**Background**

Drain contractors clear roots, mortar and scale from house drains, and reopen branches after relining. Their sewer machines do not fit pipes of 70 to 100 mm. They need a pipe milling robot on a push hose, with its reel, trolley and handlebar, that one person can run. The contractors use the machines themselves and pay for repairs, so parts that wear in the pipe should be replaceable in their own workshops with hand tools.

**Goals**

- 25 m of push hose.
- Mill the whole wall of pipes from 70 to 100 mm, holding still in the pipe when wanted, with the cut in the operator's view.
- Pass 45 degree bends in 70 mm pipe.
- Drive the contractors' 40 mm ball burrs (M8 x 1 thread, 8 mm pilot, 0.2 kg, 30,000 rpm at most) at 20,000 rpm free speed.
- Press the burr on the wall of a 100 mm pipe with at least 10 N at the lowest air pressure.
- 120 machines a year, at a works cost below 7,000 euros.

**Constraints**

- Stowed size at most 750 mm wide, 700 mm deep and 1,000 mm high, for house doors and vans.
- Mass at most 50 kg with the hose.
- On site there is 230 V mains, of which the machine may draw 25 W, and compressed air at 7 to 10 bar, 1 m³/min.
- IP54; wet, dirty cellars and yards.
- An emergency stop to EN 60204-1 ends all powered motion. Nothing restarts by itself after a stop or a power cut.
- The maker is a small machine builder with machining, sheet, tube and wire work, welding and printing at hand. It can buy castings, mouldings, extrusions, heat treatment, coatings and electronics.

**Design reasoning**

**What a 70 mm bend leaves for the head**

I start in the pipe. A sharp 45 degree bend in 70 mm pipe measures 70 / cos 22.5° = 75.8 mm from corner to corner. A 42 mm body leaves 33.8 mm of that, so the longest rigid piece that passes is 2 x 33.8 / tan 22.5° = 163 mm. The head must therefore be a string of short rigid pieces, about 42 mm across.

The spindle comes first. I want about 0.1 N m at 12,000 rpm, which is 126 W. An electric motor would need five times the 25 W allowed, so air drives the burr. The vane motor has a 14.25 mm rotor, 1 mm off centre in a 16.4 mm bore, 22 mm long. A vane stands out 2.08 mm at most; with 6 bar across it that gives 0.6 x 2.08 x 22 x 8.2 = 225 N mm at stall. At the burr's 20 mm radius, 0.1 N m is 5 N of cutting force.

The rotor and cylinder are hardened and ground 420 stainless, because only 0.075 mm separates them at the sealing line. The vanes, of filled PTFE, run dry, so their wear at 20,000 rpm must be tested. Two 2.1 mm throttles hold the spent air back and limit the free speed, which I estimate at 23,000 to 27,000 rpm at 10 bar. A small flow of air purges the idle motor against water, and a bleed blows across the camera's panes.

**Bending and holding by air**

The burr must reach the wall. If the head is centred in a 100 mm pipe, about 15 degrees of bend do it; if it lies on the pipe's floor and cuts the roof, about 28. A pull wire is the obvious choice, but with ten turns of hose still on the reel and a friction of 0.1 its tension falls by e^(0.1 x 2π x 10), more than 500 times. Air loses nothing by being coiled.

So the arm is a corded rubber tube, 33 x 27 mm, closed by two flanges that a chain joins 7.5 mm off centre. Pressure curls it toward the chain. The cords enclose 745 mm². Less the 8 mm motor hose inside, 8.5 bar give 0.85 x (745 x 7.5 - 50 x 10.3) = 4.3 N m, and 7 bar give 3.6. I put the rubber's resistance at 1.45 N m at 28 degrees and the nose's weight at 0.5. The burr's centre is 144 mm from the first pin, so 7 bar leave 1.65 / 0.144 = 11 N.

The chain has two bronze blocks, two stainless link plates and four hardened 4 mm pins, 11 mm apart. Each pin turns 22.5 degrees between metal stops, 90 in all. A knock of 100 N against the curl puts 14.4 N m on the first pin. The heels carry it about 11 mm below, so the pin sees 1.3 kN, or 52 MPa in double shear. The chain lies on the camera's side, so the arm curls toward the camera and the motor does not hide the cut.

To hold still, the head has a 40 mm rubber sleeve that swells to 100 mm at up to 2 bar. Spreading legs would need 29 mm of stroke out of a 42 mm head. A braided core hose inside the sleeve carries push and twist. Collar, cone, flanges and motor shells are turned from 304 bar, since they are round and stand in water.

**Twenty-five metres on a wheel**

The hose weighs 17.5 kg of the 45 kg total, so the reel must be light. The shell and back of a drum in 1.5 mm steel cover 0.83 m² and weigh 10 kg. A cage of 7.9 mm rod, about 9 m of it, weighs 3.5 kg. The drum would bring the machine to 51 kg, so I take the cage. It is 674 mm across. Two layers of 7.4 turns, at radii of 319 and 297 mm, hold 28 m, and the hose leaves through the open front between two rings.

The reel turns on a hollow shaft in two 6005 bearings, 46 mm apart. About 27 kg hangs 164 mm ahead of the front one, which carries 265 x 210 / 46 = 1.2 kN, against a static rating near 6.5 kN. Air enters through a rotary union and the shaft's bore; current and video pass a slip ring round it. Valves and reducers sit on the hub disc, so only one air line crosses the rotating joint. From there an 8 mm tube, two 4 mm tubes and the camera lead run inside the hose.

A screw presses a bronze pad on the hub disc at 100 mm radius. Disc springs and two stop nuts limit it to 150 N, so at a friction of 0.2 it drags with 3 N m, or 10 N at the coil. That stops overrun and is easily pulled through.

Feed and roll are by hand. I allow 200 N of push and 10 N m of twist. The handlebar's clamp needs 10 / (2 x 0.6 x 0.01) = 830 N on the hose at a friction of 0.6. Its lever sits 36 mm from the jaw's pin and the hose 19, so the M6 lever pulls 440 N. A wet, dirty hose has less friction, so the clamp's hold on it has to be tested.

The trolley is a bent hoop of 22 mm stainless tube. Its foot reaches 210 mm ahead of the uprights, beyond the coil's middle at 174, so it stands without tipping forward.

**What 120 a year pays for**

The cost aim rules out tooling that serves one part. A mould for the valve board's hood, at perhaps 8,000 euros, adds 67 euros to each machine of the first year, so the hood is printed in PA12. The frame is sawn, bent and laser-cut stock, welded in jigs. Wheels, valves, slip ring, union, hose, camera and monitor are bought.

**Putting it together, and apart**

The trolley and cage are welded first. Bearings, slip ring and shaft are fitted to the aluminium housing, and that is bolted to the plate. The cage, manifold, valves and hood follow from the front, then the hose, the cover and the head's strap. The motor is stacked as a cartridge and closed by its nose cap. The chain is pinned before the rubber tube is drawn over it, bonded and crimped. Then, with the hose laid out straight, the lines are drawn out of the collar, joined to the arm and drawn back. The handlebar comes last.

In service the burr comes off with a pin through the nose. Three set screws release the arm.

**Against the brief**

- Hose: met, 25 m. Its end stays clamped on the hub, so the reach into the drain is somewhat less.
- Whole wall, 70 to 100 mm, holding still: partly missed, and to be tested. The bend suffices, but the sleeve's grip is unproven: it swells to 100 mm, so in a 100 mm pipe it has nothing left to press with, and one that swells further must be found. How far the hose winds up before the head rolls isn't shown either; its stiffness in twist has to be measured.
- View: partly missed. The camera is on the inside of the curl, with a lamp on each side of it. But its lens stands 17.3 mm off the nose's axis and the burr's edge 20, so the ball hides the contact point itself; the operator sees the wall close behind it. No lens within a 42 mm head sees past the tilted ball, so I ask the buyer whether that view is enough.
- 45 degree bends: to be tested. The longest rigid piece, from the front fork's end to the burr's tip, is 135 mm against 163. The arm bends one way only, so the operator must roll the camera to the inside of the bend.
- The contractors' burrs, at 20,000 rpm and never above 30,000: partly missed. The speed is to be tested, above all at 7 bar, where torque falls by a third. The pressure lost in 25 m of tube with a 5.5 mm bore is a further risk. The burr's 8 mm pilot sits on the bearing's journal, 8.001 to 8.007 mm, which can jam in an H7 bore of 8.000; that length must be ground smaller.
- 10 N at 7 bar: to be tested; 11 N by estimate, and the rubber's stiffness decides it.
- Size: met, 674 x 614 x 877 mm against 750 x 700 x 1,000, with the head laid inside the cage. Loose, it could swing out on stairs with its burr, so a 200 mm strap buckles it to the front ring; the loop round ring and motor takes about 110. At work the strap is wound on the inner ring, clear of the hose.
- Mass: met, 45 kg against 50.
- 25 W: to be tested. The 12 V loads add up to 18.5 W, or 23 W at the mains if the supply is 80 % efficient.
- Air: to be tested. The throttles and the bleed, 7.3 mm² together, pass at most 0.95 m³/min at 10 bar.
- IP54: to be tested. Supply box, hood and handlebar have gaskets. The slip ring, the valve coils and the monitor stand outside them, where unrated ones could let water in, so all three are bought to IP54, the monitor with its plugs in.
- Stop: partly missed, and to be tested to the standard. The button cuts all valves, which vent, and a relay keeps them dead, after a power cut too, until a release button is pressed. But the clamp switch latches: left on, it refills the sleeve at that press, so the valve board must first wait for it to be switched off. The button is on the trolley; the handlebar has none, so its motor button must be held. It needs a stop button too, in case the motor button sticks. The usual ones reach deeper than the 18 mm inside the crossbar, and the eight cores of the handlebar's lead are all taken. A housing clear of grips and lever, and a lead and socket with more ways, have to be worked out.
- Hand-tool repair: partly missed. Burr and complete arm can be changed, and two screws free the motor with its vanes, but the bending tube, the sleeve and the push hose's end are crimped and need a press. A spare hose must come with its end fitted. The tube will wear: its outside stretches from 56 to 101 mm at full curl. I therefore sell the sleeve ready crimped, with its core hose, collar and cone, and the tube with its arm. Set screws hold both units, and new tube clamps come with them, so a hex key and pincers suffice. But a worn tube then costs a whole arm, and the price of both units has to be worked out.
- 120 a year: the processes suit it. Works cost: not costed, and to be worked out before release. The printed hood, stock sections and bought units serve it; the ground motor parts work against it.

**A handlebar without a stop**

The model that follows doesn't have the second stop button yet. That holds up its release, as do the changes to sleeve, spindle and valve board, the works cost, the price of the exchange units and the buyer's answer on the view.

design.py (build123d, millimetres) builds the pieces and their assembly, and ends with product, the parts list, where each made piece names the folder of its shop programs. Its other words: bodies: what moves as one, the first standing still; joins: how the copies of a body hold; joints: a tree, each at 0 in the pose drawn; stops: copies that meet at the end of a range; followers: pushed along until they touch; cables: drawn only; order: each copy with the way it comes from, and how far; show: about six seconds of the product at work; slings: cloth or cord fast to two bodies; yearly: how many are made in a year; spec: the ratings, loads, sizes and flows of such a product; drives: what moves each axis; tools: tool points with their payload; tolerances: datums, sizes and fits that matter, by piece. Part 1 of 5:

FILE: design.py
"""A pneumatic pipe milling robot on 25 m of push hose, with its reel, trolley and handlebar."""

import math

from build123d import *


X, Y, Z = Vector(1, 0, 0), Vector(0, 1, 0), Vector(0, 0, 1)
UP = (Align.CENTER, Align.CENTER, Align.MIN)
DOWN = (Align.CENTER, Align.CENTER, Align.MAX)
SIDES = (-1, 1)

# ---------------------------------------------------------------- stock and standards
THIN, SHEET, PLATE, HEAVY = 1.52, 1.9, 3.04, 4.76  # stainless sheet
TUBE, TUBE_WALL = 22.225, 1.5
TUBE_R = TUBE / 2
ROD = 7.938
THREADS = {  # major diameter, pitch, tap drill; G threads to ISO 228
    "M2.5": (2.5, 0.45, 2.05), "M3": (3, 0.5, 2.5), "M4": (4, 0.7, 3.3), "M5": (5, 0.8, 4.2), "M6": (6, 1, 5), "M8": (8, 1.25, 6.8),
    "M10": (10, 1.5, 8.5), "M8x1": (8, 1, 7), "M10x0.75": (10, 0.75, 9.25), "M12x0.75": (12, 0.75, 11.2), "M12x1.5": (12, 1.5, 10.5), "M16x1": (16, 1, 15), "M20x1": (20, 1, 19), "M22x1": (22, 1, 21),
    "1/4-20": (6.35, 1.27, 5.1), "G1/8": (9.728, 0.907, 8.8), "G1/4": (13.157, 1.337, 11.8), "G3/8": (16.662, 1.337, 15.5), "G1/2": (20.955, 1.814, 19)}
CAP_HEADS = {3: (5.5, 2.5), 4: (7, 3), 5: (8.5, 4), 6: (10, 5)}  # ISO 4762: head, key
BEARINGS = {"6005": (25, 32, 47, 12), "688": (8, 10.6, 16, 5), "624": (4, 6.9, 13, 5)}  # bore, inner ring, outside, width
SPRING_WASHERS = {3: (3.1, 6.2, 0.8), 4: (4.1, 7.6, 0.9)}  # DIN 127 B: bore, outside, thickness
CORD, SEAL_GROOVE, SEAL_DEPTH = 1.5, 2, 1.2  # O-rings, squeezed by a fifth


def polar(radius, degrees):
    return radius * math.cos(math.radians(degrees)), radius * math.sin(math.radians(degrees))


def tan(degrees):
    return math.tan(math.radians(degrees))


def hole(at, along, d, depth, **more):
    """A drilled hole; depth is that of the full diameter."""
    return {"at": Vector(at), "along": Vector(along).normalized(), "d": d, "depth": depth, **more}


def tapped(at, along, size, thread, depth=None):
    """A tapped hole, drilled three pitches deeper than its thread unless a depth is given."""
    major, pitch, core = THREADS[size]
    return hole(at, along, core, depth or round(thread + 3 * pitch, 1), tap=major, pitch=pitch, tap_depth=thread)


def groove(d, root, start, width):
    """Four corners of a turned groove, as (diameter, z)."""
    return [(d, start), (root, start), (root, start + width), (d, start + width)]


def swaged(d, bore, new_bore):
    """What a diameter of a ring becomes when its bore is opened or closed, and its section stays."""
    return round(math.sqrt(d**2 - bore**2 + new_bore**2), 2)


# ---------------------------------------------------------------- trolley
HEIGHT, LEG_X, HOOP_BEND = 877, 127, 50
HOOP_Z = HEIGHT - TUBE_R
CROSS_Z = (288, 517)
COPE_D, COPE_LAND = TUBE, 5.5  # a coped end stops this short of the other tube's axis
CROSS_L = 2 * (LEG_X - COPE_LAND)
VENT_D = 4
HANDLE_Z, HANDLE_SPLAY, HANDLE_RISE, HANDLE_L = 662, 20, 30, 252
GRIP_L, GRIP_D, GRIP_BORE, GRIP_END, GUARD_REACH, GUARD_TURN = 160, 31, 21.6, 4, 58, 35
STRAP_ALONG, STRAP_UP = (66, 88), (60, 86)  # where the strap meets the handle and the upright
FOOT_Y, FOOT_KNEE, FOOT_HEEL = 210, 52, 70
FOOT_L = 2 * LEG_X - HEAVY
AXLE_Y, WHEEL_D, WHEEL_W, WHEEL_X, WHEEL_HUB, RIM_D = 190, 260, 85, 180, 75, 124
AXLE_Z, AXLE_D, WHEEL_PLAY, WASHER_T = WHEEL_D / 2, 19.95, 0.4, 3
AXLE_SHOULDER = WHEEL_X - WHEEL_HUB / 2 - WHEEL_PLAY - WASHER_T
CAP_X, CAP_DEPTH = WHEEL_X + WHEEL_HUB / 2 + WHEEL_PLAY, 11
AXLE_END = CAP_X + CAP_DEPTH
AXLE_OUT = [(AXLE_D, -AXLE_END, 1), (AXLE_D, -AXLE_SHOULDER), (TUBE, -AXLE_SHOULDER), (TUBE, AXLE_SHOULDER), (AXLE_D, AXLE_SHOULDER), (AXLE_D, AXLE_END, 1)]
BRACKET_Z, BRACKET_BAR = (22, 268), 22
GUARD_W, GUARD_Z = 86, (100, 268)
PEG_D, PEG_L, PEG_SEAT = 20, 221, 38  # the handlebar is parked on this peg's end, of hose size, where its lever swings clear of the torque arm
PEG_OUT = [(TUBE, COPE_LAND), (TUBE, PEG_L - PEG_SEAT), (PEG_D, PEG_L - PEG_SEAT), (PEG_D, PEG_L, 2)]
INLET_X, INLET_W, INLET_H, INLET_PORT = -15, 31.75, 52, 25  # the air inlet block's ports
INLET_Z = CROSS_Z[0] - COPE_LAND - INLET_H
INLET_HOLES = [tapped((0, INLET_W / 2, INLET_PORT), -Y, "G1/2", 13, 21), tapped((0, 0, 0), Z, "G3/8", 11, 20)]
# The stop button stands in its own box on a shelf between the uprights, behind the coil, where it is seen and struck from either side
SHELF_Z, SHELF_PAD, STATION_W, STATION_BASE, STATION_H, STATION_WALL, STOP_COLLAR, STOP_TRAVEL = 635, 72, 68, 27, 53, 2.5, 11, 5
STATION_SCREWS = [(27 * s, 20 * s) for s in SIDES]
SHELF_HOLES = [tapped((*p, HEAVY), -Z, "M4", HEAVY, HEAVY) for p in STATION_SCREWS]
GLAND_HOLE, GLAND_THREAD, GLAND_H, GLAND_NUT = 12.3, 8, 22, 3

# ---------------------------------------------------------------- hub; z runs forward from the plane of the uprights
REEL_Z, REEL_TURN = 443, 250.5
FACE = HEAVY / 2  # front of the hub plate
PLATE_W, PLATE_LOW, PLATE_HIGH = 2 * (LEG_X - TUBE_R), CROSS_Z[0] + TUBE_R - REEL_Z, CROSS_Z[1] - TUBE_R - REEL_Z
SHAFT_D, _, HUB_BEARING_D, HUB_BEARING_W = BEARINGS["6005"]
SEAT_D, JOURNAL_D = HUB_BEARING_D - 0.02, SHAFT_D + 0.008  # N7 and k6; the housing is warmed and the shaft chilled to fit the bearings
HOUSING_BACK, HOUSING_FRONT, BARREL_D, HOUSING_FLANGE = -42, 16, 58, 100
HUB_BOLTS = [polar(40, a) for a in range(45, 360, 90)]
STATOR_SCREWS = [(45 * s, 0) for s in SIDES]
BORE_CLIP, BORE_CLIP_SLOT, BORE_CLIP_GROOVE = 1.75, 1.85, 49.5  # DIN 472, 47
SHAFT_CLIP, SHAFT_CLIP_SLOT, SHAFT_CLIP_GROOVE = 1.2, 1.3, 23.9  # DIN 471, 25
HUB_BEARING_Z = (HOUSING_BACK, HOUSING_FRONT - HUB_BEARING_W)
BORE_CLIP_Z = (HOUSING_BACK + HUB_BEARING_W, HUB_BEARING_Z[1] - BORE_CLIP)
HOUSING_OUT = [(BARREL_D, HOUSING_BACK, 1), (BARREL_D, FACE), (HOUSING_FLANGE, FACE, 0.5), (HOUSING_FLANGE, HOUSING_FRONT, 0.5)]
HOUSING_IN = [(SEAT_D, HOUSING_BACK, 0.5), *groove(SEAT_D, BORE_CLIP_GROOVE, BORE_CLIP_Z[0], BORE_CLIP_SLOT),
              *groove(SEAT_D, BORE_CLIP_GROOVE, HUB_BEARING_Z[1] - BORE_CLIP_SLOT, BORE_CLIP_SLOT), (SEAT_D, HOUSING_FRONT, 0.5)]
HOUSING_HOLES = [tapped((*p, HOUSING_FRONT), -Z, size, HOUSING_FRONT - FACE, HOUSING_FRONT - FACE) for size, places in (("M8", HUB_BOLTS), ("M4", STATOR_SCREWS)) for p in places]
DISC_Z, DISC_R = 79, 118
DECK_Z = DISC_Z + HEAVY  # front of the hub disc
SHAFT_END, SHAFT_NECK, SHAFT_FLANGE, SHAFT_FLANGE_T, SPIGOT_D, SPIGOT_L, AIR_BORE = -48, 30, 60, 10, 20, 11.5, 10.5
SHAFT_CLIP_Z = HOUSING_BACK - 0.1 - SHAFT_CLIP
SHAFT_SEAL_Z = DISC_Z + 7.5
DISC_SCREWS = [(16 * a, 16 * b) for a in SIDES for b in SIDES]
SHAFT_OUT = [(JOURNAL_D, SHAFT_END, 1), *groove(JOURNAL_D, SHAFT_CLIP_GROOVE, SHAFT_CLIP_Z + SHAFT_CLIP - SHAFT_CLIP_SLOT, SHAFT_CLIP_SLOT),
             (JOURNAL_D, HOUSING_FRONT), (SHAFT_NECK - 0.05, HOUSING_FRONT, 0.5), (SHAFT_NECK - 0.05, DISC_Z - SHAFT_FLANGE_T),
             (SHAFT_FLANGE, DISC_Z - SHAFT_FLANGE_T, 0.5), (SHAFT_FLANGE, DISC_Z, 0.5), (SPIGOT_D - 0.05, DISC_Z),
             *groove(SPIGOT_D - 0.05, SPIGOT_D - 2 * SEAL_DEPTH, SHAFT_SEAL_Z, SEAL_GROOVE), (SPIGOT_D - 0.05, DISC_Z + SPIGOT_L, 0.7)]
SHAFT_IN = [(AIR_BORE, SHAFT_END), (AIR_BORE, DISC_Z + SPIGOT_L)]
SHAFT_PORT = tapped((0, 0, SHAFT_END), Z, "G3/8", 12)
SHAFT_HOLES = [tapped((*p, DISC_Z), -Z, "M6", SHAFT_FLANGE_T, SHAFT_FLANGE_T) for p in DISC_SCREWS]
SLIP_D, SLIP_L, SLIP_EAR, SLIP_COLLAR, SLIP_SCREW_Z = 78, 42, 2, 46, 47
UNION_D, UNION_HEX, UNION_L, UNION_PORT = 36, 10, 42, 24
UNION_END = SHAFT_END - UNION_HEX - UNION_L
UNION_SCREWS = [(9 * s, 0) for s in SIDES]
ARM_W, ARM_LEVEL, ARM_TOP, ARM_TAIL, ARM_BEND = 36, 33, 61, -10, 4  # the union's torque arm
ARM_SCREWS = [(10 * s, 54) for s in SIDES]
BRAKE_AT, BOSS_D, BOSS_L, BOSS_PILOT, BRAKE_L = (96, 28), 19, 30, 14, 124
# Two locked nuts stop the brake screw when its ten disc springs are 1 mm down. The pad then presses the hub disc with 150 N, however hard the handle is turned.
PAD_D, PAD_L, PAD_SOCKET, PAD_STEM, PAD_RING, PAD_GROOVE, BRAKE_STACK, BRAKE_NUT = 8, 4, 4, 10, 6.5, 1.3, 5, 5
PAD_OUT = [(PAD_D, -BRAKE_STACK - PAD_L, 0.5), (PAD_D, -BRAKE_STACK), (PAD_SOCKET - 0.05, -BRAKE_STACK),
           *groove(PAD_SOCKET - 0.05, 2.45, PAD_RING, PAD_GROOVE), (PAD_SOCKET - 0.05, PAD_STEM, 0.4)]  # a small O-ring keeps the stem in the screw
BOSS_OUT = [(BOSS_PILOT, -FACE, 0.5), (BOSS_PILOT, FACE), (BOSS_D, FACE), (BOSS_D, BOSS_L, 1)]
BOSS_THREAD = tapped((0, 0, BOSS_L), -Z, "M10", BOSS_L + FACE, BOSS_L + FACE)

# ---------------------------------------------------------------- supply box, on the back of the hub plate
BOX_Z, BOX_L, BOX_W, BOX_WALL_H, BOX_BEND, BOX_SEAM = 349, 200, 92, 58.8, 1.6, 0.2
STANDOFF_L, GASKET_T, GASKET_W = 60, 4, 8  # the walls squeeze the foam gasket by a third
LID_Z = THIN + STANDOFF_L
BOX_SCREWS = [(88 * a, 34 * b) for a in SIDES for b in SIDES]
SUPPLY_AT, SUPPLY_SIZE = (0, -8), (78, 51, 28)
SUPPLY_SCREWS = [(SUPPLY_AT[0] + 27.5 * s, SUPPLY_AT[1]) for s in SIDES]
EARTH_AT, LID_EARTH_AT, TAG_T, BOX_LEAD_AT, GROMMET_HOLE, RING_LEAD_D = (60, 30), (28, 28), 0.8, (-56, 28), 8, 5
GROMMET_D, GROMMET_LIP, GROMMET_PANEL = 12, 1.8, 1.5
MAINS_AT, MAINS_HOLE, MAINS_L, BREAKER_AT = (64, -18), 20.2, 24, (64, 14)  # a sealed inlet, M20 x 1, and a sealed breaker, M16 x 1
RELEASE_AT, STOP_LEAD_AT, SOCKET_AT, PANEL_HOLE, RELEASE_L = (-62, -14), (-62, 18), (18, -24), 16.2, 26
RELAY_AT, RELAY_SIZE, RELAY_TAB, RELAY_TAB_T = (-70, -24), (23, 26, 15.5), 6, 1.5

# ---------------------------------------------------------------- cage
SPOKES, SPOKE_START, SPOKE_BEND = 6, 45, 12
CAGE_R, CAGE_BACK, CAGE_FRONT, FRONT_RING_R, INNER_RING_R, STRUT_R, STRUT_END = 333, 67, 288, 253, 149, 114, 247
REAR_RING_R = 315  # behind the coil; it shares the hose's weight among the spokes
HEAD_STRAP_T, HEAD_STRAP_TURN, HEAD_STRAP_ARC = 1.5, 49, 52  # it ties the stowed head to the front ring, and at work is wound on the inner ring, between two spokes
COVER_Z, POST_D = 158, 9.525
POST_L = COVER_Z - DECK_Z
POSTS = [(58 * a, 52 * b) for a in SIDES for b in SIDES]
POST_ACCESS = polar(math.hypot(*POSTS[0]), 150)  # a hole in the hub plate, through which a driver reaches each cover screw in turn
POST_OUT = [(POST_D, 0, 0.5), (POST_D, POST_L)]
POST_THREAD = tapped((0, 0, 0), Z, "M5", 10)
_flare = Vector(INNER_RING_R - STRUT_R, 0, CAGE_FRONT - STRUT_END).normalized()
SPOKE_PATH = [Vector(FRONT_RING_R + ROD / 2, 0, CAGE_FRONT), Vector(CAGE_R, 0, CAGE_FRONT), Vector(CAGE_R, 0, CAGE_BACK), Vector(STRUT_R, 0, CAGE_BACK),
              Vector(STRUT_R, 0, STRUT_END), Vector(INNER_RING_R, 0, CAGE_FRONT) - _flare * ROD / 2]
HOSE_D, HOSE_BORE, COIL_PITCH, COIL_BACK, COIL_TURNS, INNER_TURNS = 20, 14, 24.6, 83, 7.4, 3.4
COIL_R = CAGE_R - ROD / 2 - HOSE_D / 2 - 0.1
ANCHOR_TURN, ANCHOR_R, ANCHOR_H, ANCHOR_SIZE, ANCHOR_BOLT, ANCHOR_PLATE, HOSE_STUB, END_FERRULE = 30, 145, 18, (50, 30), 16.5, 3, 50, 30
ANCHOR_SCREWS = [polar(ANCHOR_R + ANCHOR_BOLT * s, ANCHOR_TURN) for s in SIDES]
TAIL = [(100, 184, 98, 23), (147, 274, 86, 22)]  # angle, radius, z, outward slant
COIL_START, COIL_ARCS = 195, 54

# ---------------------------------------------------------------- valves on the hub disc; z runs from its front
MANIFOLD_X, MANIFOLD_W, MANIFOLD_H, MANIFOLD_SOCKET, MANIFOLD_SEAT = (-46, 76), 50, 30, 7, 23.5
VALVE_X = {"clamp": -30, "motor": 0, "bend": 32}
VALVE_W, VALVE_H, VALVE_SCREW, COIL_L, OUTLET_Y = 22, 24, 21, 30, 13
MAIN_Z, REDUCED_Z, MAIN_D, REDUCED_D = 13, 23, 8.5, 5
REDUCER_SCREW, REDUCER_T = 18.5, 18
_ends = list(zip(MANIFOLD_X, (X, -X), ("clamp", "bend")))
# Each valve has three ports: supply in the middle, its outlet toward +y, and its exhaust toward -y, where a silencer sits.
# Jets in the bend valve's supply and exhaust pace the arm: it fills by 1.6 bar a second, and curls or straightens fully in about 2.5 s.
# A third jet feeds the motor's tube all the time, and a check valve in the motor's exhaust holds 0.1 bar in it: the idle motor and the window breathe outward.
JETS, JET_L, CHECK_L, PORT_SINK, PORT_DEPTH = {"Fill": 0.45, "Vent": 0.7, "Purge": 0.45}, 4, 7, 0.3, 13.5
_down = MANIFOLD_H - MAIN_Z
FILL_SEAT, VENT_SEAT = [tapped((VALVE_X["bend"], y, MANIFOLD_H), -Z, "M5", 5.6, depth) for y, depth in ((0, MANIFOLD_H - REDUCED_Z), (-OUTLET_Y, _down))]
CHECK_SEAT = tapped((VALVE_X["motor"], -OUTLET_Y, MANIFOLD_H), -Z, "G1/8", 9, _down)
PURGE_SEAT = tapped((VALVE_X["motor"], MANIFOLD_W / 2 - PORT_DEPTH, MAIN_Z), -Y, "M5", 10.5, 11.5)
MANIFOLD_TOP = [hole((0, 0, MANIFOLD_H), -Z, MAIN_D, MANIFOLD_H),
                *[hole((*p, MANIFOLD_H), -Z, 6.6, MANIFOLD_H, counterbore=(11, MANIFOLD_H - MANIFOLD_SEAT)) for p in DISC_SCREWS],
                hole((VALVE_X["clamp"], 0, MANIFOLD_H), -Z, 4.2, MANIFOLD_H - REDUCED_Z), FILL_SEAT,
                *[hole((x, OUTLET_Y, MANIFOLD_H), -Z, 6.6 if v == "motor" else 4.2, _down) for v, x in VALVE_X.items()],
                hole((VALVE_X["clamp"], -OUTLET_Y, MANIFOLD_H), -Z, 4.2, _down), CHECK_SEAT, VENT_SEAT,
                *[tapped((x, VALVE_SCREW * s, MANIFOLD_H), -Z, "M3", 7) for x in VALVE_X.values() for s in SIDES]]
MANIFOLD_SIDES = [*[hole((x, 0, MAIN_Z), way, MAIN_D, (MANIFOLD_X[1] - MANIFOLD_X[0]) / 2 + 1) for x, way, _ in _ends],
                  *[hole((x, 0, REDUCED_Z), way, REDUCED_D, abs(x - VALVE_X[v]) + 1) for x, way, v in _ends],
                  *[tapped((x, REDUCER_SCREW * s, MANIFOLD_H / 2), way, "M4", 8) for x, way, _ in _ends for s in SIDES],
                  *[tapped((x, MANIFOLD_W / 2 * s, MAIN_Z), -Y * s, *(("G1/4", 9) if v == "motor" else ("M5", 6)), PORT_DEPTH) for v, x in VALVE_X.items() for s in SIDES],
                  PURGE_SEAT]
BOARD_AT, BOARD_SIZE, BOARD_T, BOARD_RISE = (-5, -64), (76, 48), 1.6, 8
BOARD_HOLES = [(34 * a, 20 * b) for a in SIDES for b in SIDES]
BOARD_SCREWS = [(BOARD_AT[0] + x, BOARD_AT[1] + y) for x, y in BOARD_HOLES]
BOARD_PLUGS = {"supply": (2, 18.5), "clamp": (-23, -18.5), "motor": (-12, -18.5), "bend": (1, -18.5), "head": (18, -18.5)}
DISC_LEAD_AT = (37, -55)
# A hood shuts the board and its plugs in. Its four feet stand on the disc, and its rim squeezes a foam gasket by a third.
HOOD_AT, HOOD_ROOM, HOOD_CORNER, HOOD_WALL, HOOD_RIM, HOOD_H, HOOD_ROOF, HOOD_SEAL_W = (0, -64), (90, 52), 3, 2.5, 2.7, 29, 3, 6
HOOD_FEET, HOOD_FOOT_D, HOOD_FOOT_H = [(53.5 * s, y) for s in SIDES for y in (-13, 23)], 8, 8
HOOD_SCREWS = [(HOOD_AT[0] + x, HOOD_AT[1] + y) for x, y in HOOD_FEET]
# The three coils and the head plug into its roof. Each lead has contacts of its own among the eight, so a plug in the wrong socket does nothing.
# With the plugs out, the hood lifts straight off on its sockets' 100 mm wires.
HOOD_SOCKETS = {name: (20 * k - 33, -8) for k, name in enumerate(("clamp", "motor", "bend", "head"))}
SOCKET_HOLE, SOCKET_TAIL, SOCKET_FLANGE, SOCKET_NUT, PLUG_SINK, PLUG_TURN, PLUG_ARM = 10.3, 8, 3, 2.5, 3.5, 19, 24
DISC_HOLES = [tapped((*p, HEAVY), -Z, "M3", HEAVY, HEAVY) for p in BOARD_SCREWS + HOOD_SCREWS]

# ---------------------------------------------------------------- head; z runs forward from the back of the collar's ring, y toward the camera
HEAD_AT, HEAD_YAW, HEAD_PITCH = (-455, -1363, 552), -2, 20
HEAD_D, RING_L = 42, 24
SLEEVE_D, SLEEVE_BORE, SLEEVE_STRAIGHT, SLEEVE_BEND, SLEEVE_TURN = 40, 34, 196, 300, 15
CRIMP, SLIDE_ON = 0.2, 0.4  # a ferrule is turned this much wider than its hose, and is closed until it takes a fifth off the hose's wall
RING_BORE = SLEEVE_D - CRIMP * (SLEEVE_D - SLEEVE_BORE)
CORE_D, CORE_BORE, BARB_L, BARB_GAP, LINE_BORE, NECK_D, NECK_L = 26, 18, 25, 4, 14, 31, 14  # the core, its barbs and the rear cone's neck
CORE_LINES = {"motor": (0, -2.2), "bend": (-3, 3), "clamp": (1, 4.1), "camera": (4.2, 2.4)}
RING_OUT, RING_IN = [(HEAD_D, 0, 0.5), (HEAD_D, RING_L, 0.5)], [(RING_BORE, 0, 0.3), (RING_BORE, RING_L, 0.3)]
CORE_FERRULE_OUT = [(28.5, 0, 0.3), (28.5, BARB_L - BARB_GAP, 0.3)]
CORE_FERRULE_IN = [(CORE_D - CRIMP * (CORE_D - CORE_BORE), z, 0.3) for z in (0, BARB_L - BARB_GAP)]
BARB_OUT = [(CORE_BORE, -BARB_L, 0.7), *[p for z in (5, 10, 15) for p in groove(CORE_BORE, CORE_BORE - 1, z - BARB_L, 2)], (CORE_BORE, 0)]
MANDREL_OUT = [(SLEEVE_BORE, 0, 1), *[p for z in (5, 11, 17) for p in groove(SLEEVE_BORE, SLEEVE_BORE - 1.2, z, 2)], (SLEEVE_BORE, RING_L)]
CONE_D, CONE_L, CONE_TIP, CONE_SOCKET, CONE_FLATS = 39, 18, 25, 40, 36
CONE_START, CONE_END = -NECK_L - BARB_L, RING_L + CONE_L
CONE_OUT = [*[(d, z - NECK_L, *cut) for d, z, *cut in BARB_OUT], (NECK_D, -NECK_L), (NECK_D, 0), *MANDREL_OUT, (CONE_D, RING_L), (CONE_D, RING_L + 2), (CONE_TIP, CONE_END)]
# The push hose is crimped between a grooved stem and a toothed shell. The stem's flange bears on the shell's end, which stays round for its O-ring;
# three screws in the shell's holes pass on push, pull and twist
STEM_Z, HOSE_STEM_L, HOSE_STEM_BORE, HOSE_STEM_FLANGE = CONE_END - CONE_SOCKET, 26, 12.5, 1.5
FITTING_D, FITTING_BORE, FITTING_Z, FITTING_SEAL, FITTING_CRIMP, HOSE_SCREW_Z = 23, HOSE_D + 0.2, STEM_Z + HOSE_STEM_FLANGE, 2, (7, 23), 31
FITTING_L, FITTING_BITE, HOSE_SCREWS = CONE_END - FITTING_Z, HOSE_D - CRIMP * (HOSE_D - HOSE_BORE), (30, 150, 270)
FITTING_GROOVES, FITTING_ROOT = (9, 14, 19), FITTING_BORE + 0.8
_shell, _barb, _closed = FITTING_D - 0.05, HOSE_BORE + 0.6, lambda d: swaged(d, FITTING_BORE, FITTING_BITE)
HOSE_STEM_OUT = [(FITTING_D - 0.6, 0, 0.3), (FITTING_D - 0.6, HOSE_STEM_FLANGE), (_barb, HOSE_STEM_FLANGE), *[p for z in (8, 13, 18) for p in groove(_barb, HOSE_BORE, z, 2.5)], (_barb, HOSE_STEM_L, 0.5)]
HOSE_STEM_IN = [(HOSE_STEM_BORE, 0, 0.5), (HOSE_STEM_BORE, HOSE_STEM_L)]
SHELL_OUT = [(_shell, 0, 0.6), (_shell, FITTING_L, 0.3)]  # as turned
SHELL_IN = [(FITTING_BORE, 0, 0.2), *[p for z in FITTING_GROOVES for p in groove(FITTING_BORE, FITTING_ROOT, z, 2)], (FITTING_BORE, FITTING_L, 0.6)]
FITTING_OUT = [SHELL_OUT[0], (_shell, FITTING_CRIMP[0] - 1), *[(_closed(_shell), z) for z in FITTING_CRIMP], (_shell, FITTING_CRIMP[1] + 1), SHELL_OUT[-1]]
FITTING_IN = [SHELL_IN[0], (FITTING_BORE, FITTING_CRIMP[0] - 1), (FITTING_BITE, FITTING_CRIMP[0]), *[(_closed(d), z) for d, z in SHELL_IN[1:-1]],
              (FITTING_BITE, FITTING_CRIMP[1]), (FITTING_BORE, FITTING_CRIMP[1] + 1), SHELL_IN[-1]]
FITTING_HOLES = [hole((*polar(FITTING_D / 2, a), HOSE_SCREW_Z - FITTING_Z), polar(-1, a), 4.1, 3) for a in HOSE_SCREWS]
CONE_IN = [(LINE_BORE, CONE_START, 0.5), (LINE_BORE, STEM_Z), (FITTING_D, STEM_Z), *groove(FITTING_D, FITTING_D + 2 * SEAL_DEPTH, FITTING_Z + FITTING_SEAL, SEAL_GROOVE), (FITTING_D, CONE_END, 0.4)]
CONE_HOLES = [tapped((*polar(CONE_D / 2, a), HOSE_SCREW_Z), polar(-1, a), "M4", 9, 9) for a in HOSE_SCREWS]
OFFSET = 2.5  # the arm's axis lies below the collar's, so that the camera stays within the head's diameter
COLLAR_L, COLLAR_CYLINDER, COLLAR_TIP, COLLAR_SLANT = 62, 41, 32, 30
ARM_D, ARM_BORE, FERRULE_D, FERRULE_L, FERRULE_Z = 33, 27, 35, 20, 42
FLANGE_Z, FLANGE_L, SEAL_BORE, SEAL_LAND = RING_L, 31, 26, 10.5  # the seals' bore is narrower, so that their O-rings pass the tapped holes untouched
# The sleeve's air leaves the arm's flange between those two O-rings, runs round a groove, and goes back through the mandrel to the room round the core
AIR_RING_Z, AIR_RING_D, AIR_RING_W = 5.5, 31, 1.6
CLAMP_PORT = hole((0, AIR_RING_D / 2 - OFFSET, 0), Z, 3.2, FLANGE_Z + AIR_RING_Z + AIR_RING_W / 2)
COLLAR_OUT = [*BARB_OUT, *MANDREL_OUT, (HEAD_D, RING_L, 0.7), (HEAD_D, COLLAR_CYLINDER), (COLLAR_TIP, COLLAR_L)]
COLLAR_IN = [(LINE_BORE, -BARB_L, 0.5), (LINE_BORE, COLLAR_L)]
COLLAR_SOCKET = [(23, 3), (23, FLANGE_Z), (SEAL_BORE, FLANGE_Z), *groove(SEAL_BORE, AIR_RING_D, FLANGE_Z + AIR_RING_Z - AIR_RING_W / 2, AIR_RING_W),
                 (SEAL_BORE, FLANGE_Z + SEAL_LAND - 1), (ARM_BORE, FLANGE_Z + SEAL_LAND), (ARM_BORE, FERRULE_Z, 0.7), (FERRULE_D + 0.4, FERRULE_Z), (FERRULE_D + 0.4, COLLAR_L)]
# Two screws go 2.5 deep into seats in the arm's flange. They hold it against pull and twist, and fit one way round only.
COLLAR_SCREWS, COLLAR_SCREW_Z, COLLAR_SCREW_TIP, LOCK_SCREW, LOCK_SCREW_Z = (10, 170), 38, 11, 90, 47
COLLAR_HOLES = [tapped(Vector(*polar(r + 9, a), z) - Y * OFFSET, polar(-1, a), "M4", 9, 9)
                for a, r, z in [*[(a, SEAL_BORE / 2, COLLAR_SCREW_Z) for a in COLLAR_SCREWS], (LOCK_SCREW, FERRULE_D / 2, LOCK_SCREW_Z)]]

# bending arm
# The bending tube is bonded on each flange, and crimped over two ridges by the outer band of its ferrule. The rest of the ferrule is a loose skirt,
# so 63 mm of tube share the stretch: 80 % on the outside of the full curl, where the wall is then 1.7 thick against a gap of 1.6 over the ridges.
BAND_L, BAND_BORE, SKIRT_BORE, RIDGE_D, RIDGES_L, FREE_D = 8, ARM_D - CRIMP * (ARM_D - ARM_BORE), ARM_D + SLIDE_ON, 28.6, 5, 26.6
FERRULE_OUT = [(FERRULE_D, 0, 0.3), (FERRULE_D, FERRULE_L, 0.2)]
FERRULE_IN = [(BAND_BORE, 0, 0.3), (BAND_BORE, BAND_L), (SKIRT_BORE, BAND_L + 2), (SKIRT_BORE, FERRULE_L, 0.3)]
FLANGE_SEALS, FLANGE_RIDGES, SPIGOT, BLOCK_RIDGES = [AIR_RING_Z - SEAL_GROOVE / 2 + 3 * s for s in SIDES], 20, 13, 6
_flange, _land = ARM_BORE - 0.05, SEAL_BORE - 0.05
_ridges = lambda before, z, after: [(before, z), (RIDGE_D, z), *groove(RIDGE_D, _flange, z + 1, RIDGES_L - 2), (RIDGE_D, z + RIDGES_L), (after, z + RIDGES_L)]
FLANGE_OUT = [(_land, 0, 0.5), *[p for z in FLANGE_SEALS for p in groove(_land, SEAL_BORE - 2 * SEAL_DEPTH, z, SEAL_GROOVE)], (_land, SEAL_LAND), (_flange, SEAL_LAND + 1),
              *_ridges(_flange, FLANGE_RIDGES, FREE_D), (FREE_D, FLANGE_L)]
CONTROL_R, CONTROL_TURN = 7.3, 63
MOTOR_LINE, CAMERA_LINE, CLAMP_LINE, BEND_LINE = (-1.2, -2.8), (3.6, 1.5), polar(CONTROL_R, CONTROL_TURN), polar(CONTROL_R, 180 - CONTROL_TURN)
AIR_HOSE_D, AIR_HOSE_BORE, POTTED = 8, 5.5, 10
HEAD_LEAD_D, LEAD_HOLE, HEAD_PLUG_D, HEAD_PLUG_L, HEAD_PLUG_AT, HEAD_PLUG_Z = 2.5, 3.2, 4.8, 24, (5.6, 2.9), -60
# An ear clamp holds each tube behind its nipple's barb, and the camera's lead has a plug. A sleeve spreads each end of the inner hose in its seat.
NIPPLE_D, NIPPLE_BORE, NIPPLE_BARB, BEND_NIPPLE_D, BEND_NIPPLE_BORE, BEND_BARB, BEND_SHANK = 6, 4.5, 11, 4, 1.8, 9, 4.5
MOTOR_NIPPLE_OUT = [(5.3, -NIPPLE_BARB), (6.8, -8.5), *groove(6.8, NIPPLE_D, -8, 7), (6.8, 0), (NIPPLE_D, 0), (NIPPLE_D, POTTED, 0.3)]
MOTOR_NIPPLE_IN = [(NIPPLE_BORE, -NIPPLE_BARB), (NIPPLE_BORE, POTTED)]
BEND_NIPPLE_OUT = [(2.4, -BEND_BARB), (3.3, -7), *groove(3.3, 2.8, -6.5, 5.5), (3.3, 0), (BEND_NIPPLE_D, 0), (BEND_NIPPLE_D, BEND_SHANK)]
BEND_NIPPLE_IN = [(BEND_NIPPLE_BORE, -BEND_BARB), (BEND_NIPPLE_BORE, BEND_SHANK)]
# place, bore and outside as stretched on the nipple, length
TUBE_ENDS = {"Motor": (MOTOR_LINE, 5.8, 8.4, NIPPLE_BARB), **{name: (place, 2.7, 4.2, BEND_BARB) for name, place in (("Bend", BEND_LINE), ("Clamp", CLAMP_LINE))}}
EAR_CLAMPS, EAR_CLAMP_Z = {"Motor": (8, 0.5, 5), **dict.fromkeys(("Bend", "Clamp"), (3.9, 0.4, 3.5))}, 2  # bore as closed, band, width
FLANGE_HOLES = [hole((*p, 0), Z, d, FLANGE_L) for p, d in ((MOTOR_LINE, NIPPLE_D + 0.1), (BEND_LINE, 3.2), (CAMERA_LINE, LEAD_HOLE))]
FLANGE_SEATS = [hole((*MOTOR_LINE, FLANGE_L), -Z, AIR_HOSE_D + 0.1, POTTED), *[hole((*p, 0), Z, BEND_NIPPLE_D + 0.1, AIR_RING_Z + 1) for p in (BEND_LINE, CLAMP_LINE)],
                hole((*polar(SEAL_BORE / 2, CONTROL_TURN), AIR_RING_Z), polar(-1, CONTROL_TURN), 2, SEAL_BORE / 2 - CONTROL_R),
                *[hole((*polar(ARM_BORE / 2, a), COLLAR_SCREW_Z - FLANGE_Z), polar(-1, a), 4.1, ARM_BORE / 2 - COLLAR_SCREW_TIP) for a in COLLAR_SCREWS]]
CHAIN_Y, CHAIN_PITCH, CHAIN_LEAD, CHAIN_W, CHEEK, CHAIN_EYE, CHAIN_HEEL, CHAIN_BACK, BEND_STEP = 7.5, 11, 10, 17, 3, 4.3, 15.5, 3, 22.5
LINK_END = 4.2  # from a pin to the plate's end and the block's rib: the heel butts there when the arm is straight, and a bevel at the full curl
FORK_GAP, FORK_L, CHAIN_RIB = CHAIN_W - 2 * CHEEK, CHAIN_LEAD + LINK_END, CHAIN_PITCH - 2 * LINK_END
CHAIN_BLOCK_W, CHAIN_PIN_D, CHAIN_PIN_L = FORK_GAP - 0.1, 4, 18
_pin_hole = lambda at, along, depth, fit: hole(at, along, CHAIN_PIN_D - 0.2, depth, ream=CHAIN_PIN_D + fit)
LINK_HOLES = [_pin_hole((x, 0, CHEEK / 2), -Z, CHEEK, -0.02) for x in (0, CHAIN_PITCH)]
CHAIN_BLOCK_HOLES = [_pin_hole((x, 0, CHAIN_BLOCK_W / 2), -Z, CHAIN_BLOCK_W, 0.03) for x in (0, CHAIN_PITCH)]
FLANGE_PIN_HOLE, BLOCK_PIN_HOLE = [_pin_hole((CHAIN_W / 2, CHAIN_Y, z), -X, CHAIN_W, -0.02) for z in (FLANGE_L + CHAIN_LEAD, -CHAIN_LEAD)]
CHAMBER_Z, CHAMBER_L = FLANGE_Z + FLANGE_L, 2 * CHAIN_LEAD + 3 * CHAIN_PITCH
PINS_Z = [CHAMBER_Z + CHAIN_LEAD + k * CHAIN_PITCH for k in range(4)]
BLOCK_Z, BLOCK_L = CHAMBER_Z + CHAMBER_L, 44
ARM_L, ARM_STRETCH = BLOCK_Z + SPIGOT - FERRULE_Z, 8  # the tube is stretched as it is crimped, and holds the chain on its heels with 0.8 N m
CROWN_R, CROWN_FLANK, CROWN_RAMP, BLOCK_CHAMFER = HEAD_D / 2 + OFFSET, 31, 8, 1
MOTOR_D, MOTOR_SEAT, MOTOR_SEAL = 25, 21, 2
BLOCK_OUT = [(FREE_D, 0), *_ridges(FREE_D, BLOCK_RIDGES, _flange), (_flange, SPIGOT), (FERRULE_D + 1, SPIGOT), (2 * CROWN_R, SPIGOT + CROWN_RAMP), (2 * CROWN_R, BLOCK_L, BLOCK_CHAMFER)]
CAMERA_Y, WINDOW, WINDOW_DEPTH, CAMERA_ROOM, CAMERA_DEPTH = 17.3, (16, 7.4), 6, (11, 5.6), 21
CAMERA_L, LENS_D, LENS_L, LED_BOARD_T, LED_X = 10, 3.2, 2.2, 0.8, 5.3
# A groove in the motor's seat breaks into the window's recess as a slit, flush with the panes, and blows the cleaning air across all three.
SLIT_D, SLIT_W, SLIT_Z = 30, 0.8, round(BLOCK_L - WINDOW_DEPTH + LENS_L + THIN, 1)
BLOCK_IN = [(MOTOR_D, MOTOR_SEAT), *groove(MOTOR_D, MOTOR_D + 2 * SEAL_DEPTH, MOTOR_SEAT + MOTOR_SEAL, SEAL_GROOVE), *groove(MOTOR_D, SLIT_D, SLIT_Z, SLIT_W), (MOTOR_D, BLOCK_L, 0.3)]
LED_PADS = [(3 * s, 0) for s in SIDES]
PANE_D, PANE_T, PANE_X = 3, 1.5, (-LED_X, 0, LED_X)  # the lens and each LED have a pane of their own, and the lens butts on the mask, so no light strays into it
MASK_HOLES = [hole((x, 0, THIN), -Z, PANE_D - 0.1, THIN, ream=PANE_D + 0.03) for x in PANE_X]
# The plain shanks of two shoulder screws lie in half-round seats in the motor's housing.
MOTOR_SCREW_X, MOTOR_SCREW_Y, MOTOR_SCREW_Z, SHANK_D, SHANK_L, SHANK_TIP, SHANK_SEAT = 12.7, 9, 31, 3, 16, 3.5, 3.175
BLOCK_HOLES = [hole((*MOTOR_LINE, 0), Z, NIPPLE_D + 0.1, MOTOR_SEAT), hole((*MOTOR_LINE, 0), Z, AIR_HOSE_D + 0.1, POTTED + 1)]
LEAD_SLANT = 32.5  # the lead's hole passes over the motor's seat, and goes right through the floor of the camera's pocket
LEAD_REACH = (BLOCK_L - CAMERA_DEPTH) / math.cos(math.radians(LEAD_SLANT))
BLOCK_LEAD_HOLE = hole((*CAMERA_LINE, 0), (0, tan(LEAD_SLANT), 1), LEAD_HOLE, round(LEAD_REACH + 2.2, 1), lead=1.5)
_shank_end = MOTOR_SCREW_Y - SHANK_L - 0.3
MOTOR_SCREW_HOLES = [h for s in SIDES for h in (
    hole((MOTOR_SCREW_X * s, CROWN_R, MOTOR_SCREW_Z), -Y, SHANK_D + 0.1, CROWN_R - _shank_end, counterbore=(5, CROWN_R - MOTOR_SCREW_Y)),
    tapped((MOTOR_SCREW_X * s, _shank_end, MOTOR_SCREW_Z), -Y, "M2.5", 6.5, 6.5))]

# vane motor; z runs from the back of its housing
MOTOR_Z, MOTOR_L, MOTOR_LIP, CARTRIDGE_BORE = BLOCK_Z + MOTOR_SEAT, 47, 6, 20.5
CARTRIDGE_D = CARTRIDGE_BORE - 0.02
REAR_PLATE_T, CYLINDER_L, VENT_RING_T, END_PLAY = 6, 22, 3, 0.03
CYLINDER_Z = MOTOR_LIP + REAR_PLATE_T
VENT_RING_Z = CYLINDER_Z + CYLINDER_L
NOSE_Z, NOSE_L, NOSE_THREAD, NOSE_GAP = VENT_RING_Z + VENT_RING_T, 25, 6, 0.4
NOSE_SHOULDER = MOTOR_L + NOSE_GAP - NOSE_Z
_motor, _m22 = MOTOR_D - 0.05, THREADS["M22x1"][0]
MOTOR_OUT = [(_motor, 0, 0.7), (_motor, MOTOR_L, 0.4)]
MOTOR_IN = [(19, 0), (19, MOTOR_LIP), (CARTRIDGE_BORE, MOTOR_LIP), (CARTRIDGE_BORE, MOTOR_L - NOSE_THREAD - 2), (_m22 + 0.2, MOTOR_L - NOSE_THREAD - 2),
            (_m22 + 0.2, MOTOR_L - NOSE_THREAD), (_m22, MOTOR_L - NOSE_THREAD), (_m22, MOTOR_L)]
BLEED_Z, BLEED_W, BLEED_DEPTH = 5.3, 1.587, 0.5
BLEED_END = SLIT_Z + SLIT_W / 2 - MOTOR_SEAT
BLEED_HOLE = hole((0, MOTOR_D / 2, BLEED_Z), -Y, 0.7, 4)
CYLINDER_BORE, ECCENTRIC, ROTOR_D = 16.4, 1, 14.25  # 0.075 at the sealing line
VANES, VANE_T, VANE_H, VANE_TIP, SLOT_W, SLOT_FLOOR, SLOT_SAW = 4, 1.25, 4.9, 1, 1.3, 2.2, 63  # 2.8 of a vane's height stays in its slot
FEED_R, FEED_W, FEED_DEPTH, FEED_FROM, FEED_ARC = 4.6, 1.191, 0.8, 105, 100  # a groove leads air from the inlet under the rising vanes, so that the motor starts under load
DOWEL_AT, DOWEL_D, DOWEL_L = (0, 8.8), 1, 6
INLET_TURN, INLET_R, INLET_D, NOTCH_DEPTH = 138, 9.5, 3.969, 3
EXHAUST_R, EXHAUST_W, EXHAUST_DEPTH, EXHAUST_FROM, EXHAUST_ARC = 7.6, 2.381, 1.5, -55, 79  # it ends a quarter turn before the inlet, so a vane always stands between them
# All spent air leaves by two holes. At 10 bar they hold back 3.3 bar at 12,000 rpm, and keep the free speed to 23,000 to 27,000; the spindle's first whirl is at 33,000.
THROTTLE_D, THROTTLE_TURNS = 2.1, (-45, -15)
SMALL_BORE, _, SMALL_D, SMALL_W = BEARINGS["624"]
LARGE_BORE, _, LARGE_D, LARGE_W = BEARINGS["688"]
SMALL_SEAT, LARGE_SEAT, SMALL_JOURNAL, LARGE_JOURNAL = SMALL_D - 0.01, LARGE_D - 0.01, SMALL_BORE + 0.004, LARGE_BORE + 0.004  # N6 and k5, for bearings with C3 play
SHIM_T, SHIM_D, ROTOR_CLIP, ROTOR_CLIP_SLOT, ROTOR_CLIP_GROOVE = 0.2, 5.5, 0.4, 0.5, 3.8  # DIN 471, 4; the shim is picked, and the spacer lapped, to share the end play
CARTRIDGE_OUT = {length: [(CARTRIDGE_D, 0, 0.3), (CARTRIDGE_D, length, 0.3)] for length in (CYLINDER_L, VENT_RING_T)}
BEARING_BOSS_D, BEARING_BOSS_L = 15, 4  # a bonded cap shuts this boss, and keeps the supply air off the small bearing
REAR_PLATE_OUT = [(BEARING_BOSS_D, -BEARING_BOSS_L), (BEARING_BOSS_D, 0), (CARTRIDGE_D, 0, 0.2), (CARTRIDGE_D, REAR_PLATE_T, 0.3)]
SMALL_FLOOR, SHAFT_HOLE = 4, 6
SMALL_Z = MOTOR_LIP + SMALL_FLOOR - SMALL_W
REAR_PLATE_IN = [(SMALL_SEAT, -BEARING_BOSS_L, 0.3), (SMALL_SEAT, SMALL_FLOOR), (7.5, SMALL_FLOOR), (7.5, SMALL_FLOOR + 0.3), (SHAFT_HOLE, SMALL_FLOOR + 0.3), (SHAFT_HOLE, REAR_PLATE_T)]
REAR_PLATE_HOLES = [hole((*DOWEL_AT, REAR_PLATE_T), -Z, DOWEL_D + 0.05, REAR_PLATE_T)]
BEARING_CAP_OUT = [(BEARING_BOSS_D, -0.8), (BEARING_BOSS_D, 0), (SMALL_D - 0.08, 0), (SMALL_D - 0.08, 1.2, 0.3)]
CYLINDER_HOLES = [hole((*DOWEL_AT, z), way, DOWEL_D + 0.05, DOWEL_L / 2) for z, way in ((0, Z), (CYLINDER_L, -Z))]
SPACER_D, NOSE_SEAT, EXHAUST_Z, PIN_HOLE = 10.5, 19, 14, 3
VENT_RING_IN = [(SPACER_D + 0.2, 0), (SPACER_D + 0.2, VENT_RING_T)]
VENT_RING_HOLES = [hole((*p, VENT_RING_T), -Z, d, VENT_RING_T) for p, d in ((DOWEL_AT, DOWEL_D + 0.05), *[(polar(EXHAUST_R, a), THROTTLE_D) for a in THROTTLE_TURNS])]
NOSE_OUT = [(CARTRIDGE_D, 0, 0.3), (CARTRIDGE_D, 3.5), (_m22, 4.3), (_m22, NOSE_SHOULDER - 2), (20.6, NOSE_SHOULDER - 2), (20.6, NOSE_SHOULDER),
            (_motor, NOSE_SHOULDER, 0.4), (_motor, NOSE_L, 1.5)]
NOSE_IN = [(17.5, 0), (17.5, NOSE_SEAT - 2), (14, NOSE_SEAT - 2), (14, NOSE_SEAT), (LARGE_SEAT, NOSE_SEAT), (LARGE_SEAT, NOSE_L, 0.3)]
NOSE_HOLES = [hole((*polar(MOTOR_D / 2, a), EXHAUST_Z), polar(-1, a), 3.3, 5) for a in (235, 270, 305)]  # exhaust, away from the camera, and the way in for the tool-change pin
LARGE_Z = NOSE_Z + NOSE_SEAT
TOOL_Z, TOOL_PILOT, TOOL_L = LARGE_Z + LARGE_W, 4, 16  # the ground journal runs on into the burr, and centres it
ROTOR_FROM, ROTOR_TO, ROTOR_CLIP_Z = CYLINDER_Z + END_PLAY, VENT_RING_Z - END_PLAY, SMALL_Z - ROTOR_CLIP
ROTOR_MID, VANE_L = CYLINDER_Z + CYLINDER_L / 2, CYLINDER_L - 0.1
ROTOR_CORNER = 0.5  # fills the corner under the spacer, against cracks in hardening

ROTOR_OUT = [(SMALL_JOURNAL, SMALL_Z - 1.5, 0.3), *groove(SMALL_JOURNAL, ROTOR_CLIP_GROOVE, ROTOR_CLIP_Z, ROTOR_CLIP_SLOT), (SMALL_JOURNAL, SMALL_Z + SMALL_W + SHIM_T),
             (SHIM_D, SMALL_Z + SMALL_W + SHIM_T), (SHIM_D, ROTOR_FROM), (ROTOR_D, ROTOR_FROM), (ROTOR_D, ROTOR_TO), (LARGE_JOURNAL, ROTOR_TO, ROTOR_CORNER),
             (LARGE_JOURNAL, TOOL_Z + TOOL_PILOT), (6.6, TOOL_Z + TOOL_PILOT), (6.6, TOOL_Z + TOOL_PILOT + 2), (LARGE_BORE, TOOL_Z + TOOL_PILOT + 2), (LARGE_BORE, TOOL_Z + TOOL_L, 0.7)]
SPACER_L = LARGE_Z - ROTOR_TO
SPACER_OUT, SPACER_IN = [(SPACER_D, 0), (SPACER_D, SPACER_L)], [(LARGE_BORE + 0.03, z, ROTOR_CORNER + 0.05) for z in (0, SPACER_L)]
ROTOR_HOLES = [hole((LARGE_BORE / 2, 0, NOSE_Z + EXHAUST_Z), -X, PIN_HOLE, LARGE_BORE)]
SPACER_HOLES = [hole((SPACER_D / 2, 0, NOSE_Z + EXHAUST_Z - ROTOR_TO), -X, PIN_HOLE + 0.3, SPACER_D)]
BURR_D, GRIT, GRAINS, BURR_HOLES, BURR_HOLE_LEAN = 40, 1, 220, 4, 15
BURR_R = BURR_D / 2 - GRIT

# ---------------------------------------------------------------- handlebar; the hose passes through its origin, z faces the operator
PARK_Y = 200
BAR_Y, BAR_H, BAR_WALL, BAR_X, BAR_SPLAY, BAR_LAND = 68, 25.4, 2, 112, 14, 4.5
BAR_BOTTOM = BAR_Y - BAR_H / 2
STEM_UP, STEM_DOWN, RUBBER_D, RUBBER_L = 24, 112, 29, 98
BUTTON_X, SWITCH_X, DIMMER_X, CLOCK_X, PANEL_DEPTH = 89, 58, 18, 26, 14
BAR_HOLES = [*[tapped((x, 0, TUBE_R), -Z, size, BAR_WALL, BAR_WALL + 1) for x, size in
               [*[(BUTTON_X * s, "M12x0.75") for s in SIDES], *[(SWITCH_X * s, "M12x0.75") for s in SIDES], (DIMMER_X, "M12x0.75")]],
             hole((0, BAR_H / 2, 0), -Y, 8.5, BAR_H), hole((-CLOCK_X, -BAR_H / 2, 0), Y, 4.1, BAR_WALL + 1)]
# The controls are wired through four windows in the crossbar's back, under a gasketed cover
BAR_WINDOWS, BAR_WINDOW_W, BAR_COVER, BAR_GASKET_T, BAR_COVER_GAP = [(20 * s, 26) for s in SIDES] + [(68.5 * s, 51) for s in SIDES], 15.875, (206, 24), 2, 1.4
BAR_COVER_SCREWS = [(x, 0) for x in (-99, -38, 0, 38, 99)]
BAR_COVER_HOLES = [tapped((*p, -TUBE_R), Z, "M3", BAR_WALL, BAR_WALL + 1) for p in BAR_COVER_SCREWS]
STEM_HOLES = [hole((TUBE_R, 0, 0), -X, 9, TUBE_WALL + 2)]  # lets the leads into the crossbar
POWER_WAY = (BAR_Y - 8.4, 6.5)  # the monitor's power lead lies in the crossbar's corner, clear of the controls, the stud and the dowel
CLAMP_T, CLAMP_TOP, CLAMP_FOOT, CLAMP_WAIST, CLAMP_GAP, JAW_REACH, JAW_H, LEVER_X = 32, 38, 31, 20, 2, 25, 21, -17  # the jaw can close 1.7 on the hose
JAW_T, JAW_PIN, JAW_PIN_D, JAW_PIN_L = CLAMP_T - 0.4, (19, -7.5), 5, 40  # with the lever out, the jaw swings down about this pin and lets the hose in
FACE_SCREWS = [(16 * s, 23) for s in SIDES]
FACE_TOP, FACE_FOOT, FACE_WAIST, FACE_BOTTOM, FACE_SLOT = 41.5, 32, (22, 6), -13, 23
CLAMP_HOLES = [tapped((LEVER_X, CLAMP_GAP, 0), Y, "M6", 16), tapped((0, BAR_BOTTOM, 0), -Y, "M8", 15), hole((-CLOCK_X, BAR_BOTTOM, 0), -Y, 4.1, 8)]
CLAMP_FACE_HOLES = {s: [tapped((*p, CLAMP_T / 2 * s), -Z * s, "M5", 9, 11.5) for p in FACE_SCREWS] for s in SIDES}
JAW_HOLES = [hole((LEVER_X, -CLAMP_GAP - JAW_H, 0), Y, 9, JAW_H), hole((*JAW_PIN, JAW_T / 2), -Z, JAW_PIN_D + 0.1, JAW_T)]
FACE_HOLES = [*[hole((*p, HEAVY), -Z, 5.5, HEAVY, countersink=11.2) for p in FACE_SCREWS], *[hole((JAW_PIN[0] * s, JAW_PIN[1], HEAVY), -Z, JAW_PIN_D + 0.1, HEAVY) for s in SIDES]]
# The monitor is spun onto its stud and aimed, and a knurled wheel is run up against its foot. The wheel has more than a turn of room.
MOUNT_D, MOUNT_H, MOUNT_STUD, MOUNT_THREAD, MOUNT_WAIST, MONITOR_RISE, LOCK_WHEEL_D, LOCK_WHEEL_T = 22, 11.5, BAR_H + 12, 15, 5.5, 17, 28, 4
_quarter, MOUNT_TIP, FOOT_SOCKET = THREADS["1/4-20"][0], 4.5, 5.5  # the monitor's foot, ISO 1222
MOUNT_OUT = [(8, -MOUNT_STUD, 0.8), *groove(8, 6.3, MOUNT_THREAD - MOUNT_STUD, 2.5), (8, 0), (MOUNT_D, 0, 0.5), *groove(MOUNT_D, MOUNT_D - 2, MOUNT_WAIST - 1, 2), (MOUNT_D, MOUNT_H, 1),
             (4.7, MOUNT_H), (4.7, MOUNT_H + 2), (_quarter, MOUNT_H + 2), (_quarter, MONITOR_RISE + MOUNT_TIP, 0.8)]
MOUNT_HOLES = [hole((MOUNT_D / 2, 0, MOUNT_WAIST), -X, 4, MOUNT_D)]  # for a tommy bar
MONITOR, SCREEN, MONITOR_SIDE, JACK_Y, JACK_D, JACK_L, VIDEO_PLUG_L = (108, 70, 22), (72, 54), 15, 36, 3.5, 12, 24
POWER_JACK_Y, POWER_PLUG_L = 11, 18
LEVER_HUB, LEVER_L, LEVER_DROP, LEVER_STUD = 22, 72, 20, 35

# holes of the hub plate that take the supply box and the torque arm
_box = lambda p: (-p[0], p[1] + BOX_Z - REEL_Z)
HUB_PLATE_HOLES = [tapped((*p, HEAVY), -Z, "M4", HEAVY, HEAVY) for p in [*map(_box, [*BOX_SCREWS, EARTH_AT, RELAY_AT]), *ARM_SCREWS]]


# ================================================================ sketches and cutters that the pieces share
def broken(chain, inward=1):
    """A turned outline of (diameter, z) with the chamfers that a third number asks for; inward is -1 for a bore."""
    corners = [Vector(p[0] / 2, p[1]) for p in chain]
    corners = [corners[0] - X * inward, *corners, corners[-1] - X * inward]
    out = []
    for before, here, after, point in zip(corners, corners[1:], corners[2:], chain):
        cut = [here + (other - here).normalized() * point[2] for other in (before, after)] if len(point) > 2 else [here]
        out += [(round(2 * p.X, 4), round(p.Y, 4)) for p in cut]
    return out


def half_section(outside, inside=None):
    """The face that is revolved about z: between an outside and a bore, or the axis."""
    inner = broken(inside, -1) if inside else [(0, outside[0][1]), (0, outside[-1][1])]
    return Face(Wire.make_polygon([(d / 2, 0, z) for d, z in broken(outside) + inner[::-1]]))


def drilled(holes):
    """The room of each hole, with its drill point; threads are plain, at the major diameter."""
    cutters = []
    for h in holes:
        d, top = h.get("ream", h["d"]), -h.get("lead", 0)
        if "tap" in h:
            mouth = [(h["tap"], top), (h["tap"], h["tap_depth"])] + [(d, h["tap_depth"])] * (h["depth"] > h["tap_depth"])
        elif "counterbore" in h:
            mouth = [(h["counterbore"][0], top), h["counterbore"], (d, h["counterbore"][1])]
        else:
            mouth = [(h["countersink"], top), (d, (h["countersink"] - d) / 2)] if "countersink" in h else [(d, top)]
        section = half_section([*mouth, (d, h["depth"]), (0.01, h["depth"] + 0.3 * d)])
        cutters.append(Plane(h["at"], z_dir=h["along"]) * Solid.revolve(section, 360, Axis.Z))
    return cutters


def bent_line(corners, radius):
    with BuildLine() as line:
        FilletPolyline(*corners, radius=radius)
    return line.wire()


def section_at(path, d, bore=0, end=0):
    """A round section at the start or the end of a path."""
    plane = Plane(path @ end, z_dir=path % end)
    return Face(Wire.make_circle(d / 2, plane), [Wire.make_circle(bore / 2, plane)] if bore else [])


def hexagon(across_flats, z=0):
    corners = [(*polar(across_flats / math.sqrt(3), a), z) for a in range(0, 360, 60)]
    return Face(Wire.make_polygon(corners))


def make_turned(outside, inside=None, holes=()):
    """A plain turned piece."""
    with BuildPart() as piece:
        revolve(half_section(outside, inside), Axis.Z)
        if holes:
            add(drilled(holes), mode=Mode.SUBTRACT)
    return piece.part


# ================================================================ trolley
HOOP_PATH = [Vector(-LEG_X, 0, 0), Vector(-LEG_X, 0, HOOP_Z), Vector(LEG_X, 0, HOOP_Z), Vector(LEG_X, 0, 0)]
CROSS_HOLES = [hole((0, TUBE_R, 0), -Y, VENT_D, TUBE_WALL + 1)]  # vent for welding


def make_hoop():
    path = bent_line(HOOP_PATH, HOOP_BEND)
    with BuildPart() as hoop:
        sweep(section_at(path, TUBE, TUBE - 2 * TUBE_WALL), path)
    return hoop.part


def make_cross_tube():
    with BuildPart() as tube:
        with BuildSketch(Plane.YZ):
            Circle(TUBE_R)
            Circle(TUBE_R - TUBE_WALL, mode=Mode.SUBTRACT)
        extrude(amount=CROSS_L / 2, both=True)
        with Locations(*[(LEG_X * s, 0) for s in SIDES]):
            Cylinder(COPE_D / 2, 2 * TUBE, mode=Mode.SUBTRACT)  # coped to the uprights
        add(drilled(CROSS_HOLES), mode=Mode.SUBTRACT)
    return tube.part


def make_handle_tube():
    upright = Plane.XY.rotated((0, HANDLE_RISE, 0))
    with BuildPart() as tube:
        with BuildSketch(Plane.YZ):
            Circle(TUBE_R)
            Circle(TUBE_R - TUBE_WALL, mode=Mode.SUBTRACT)
        extrude(amount=HANDLE_L)
        split(bisect_by=Plane(upright.x_dir * COPE_LAND, z_dir=upright.x_dir))
        with Locations(upright):
            Cylinder(COPE_D / 2, 4 * TUBE, mode=Mode.SUBTRACT)  # coped to the upright
    return tube.part


def make_handle_strap():
    along, across = Vector(polar(1, HANDLE_RISE)), Vector(polar(TUBE_R, HANDLE_RISE + 90))
    with BuildPart() as strap:
        with BuildSketch():
            Polygon(*[along * t + across for t in STRAP_ALONG], *[(TUBE_R, z) for z in STRAP_UP[::-1]], align=None)
        extrude(amount=HEAVY)
    return strap.part
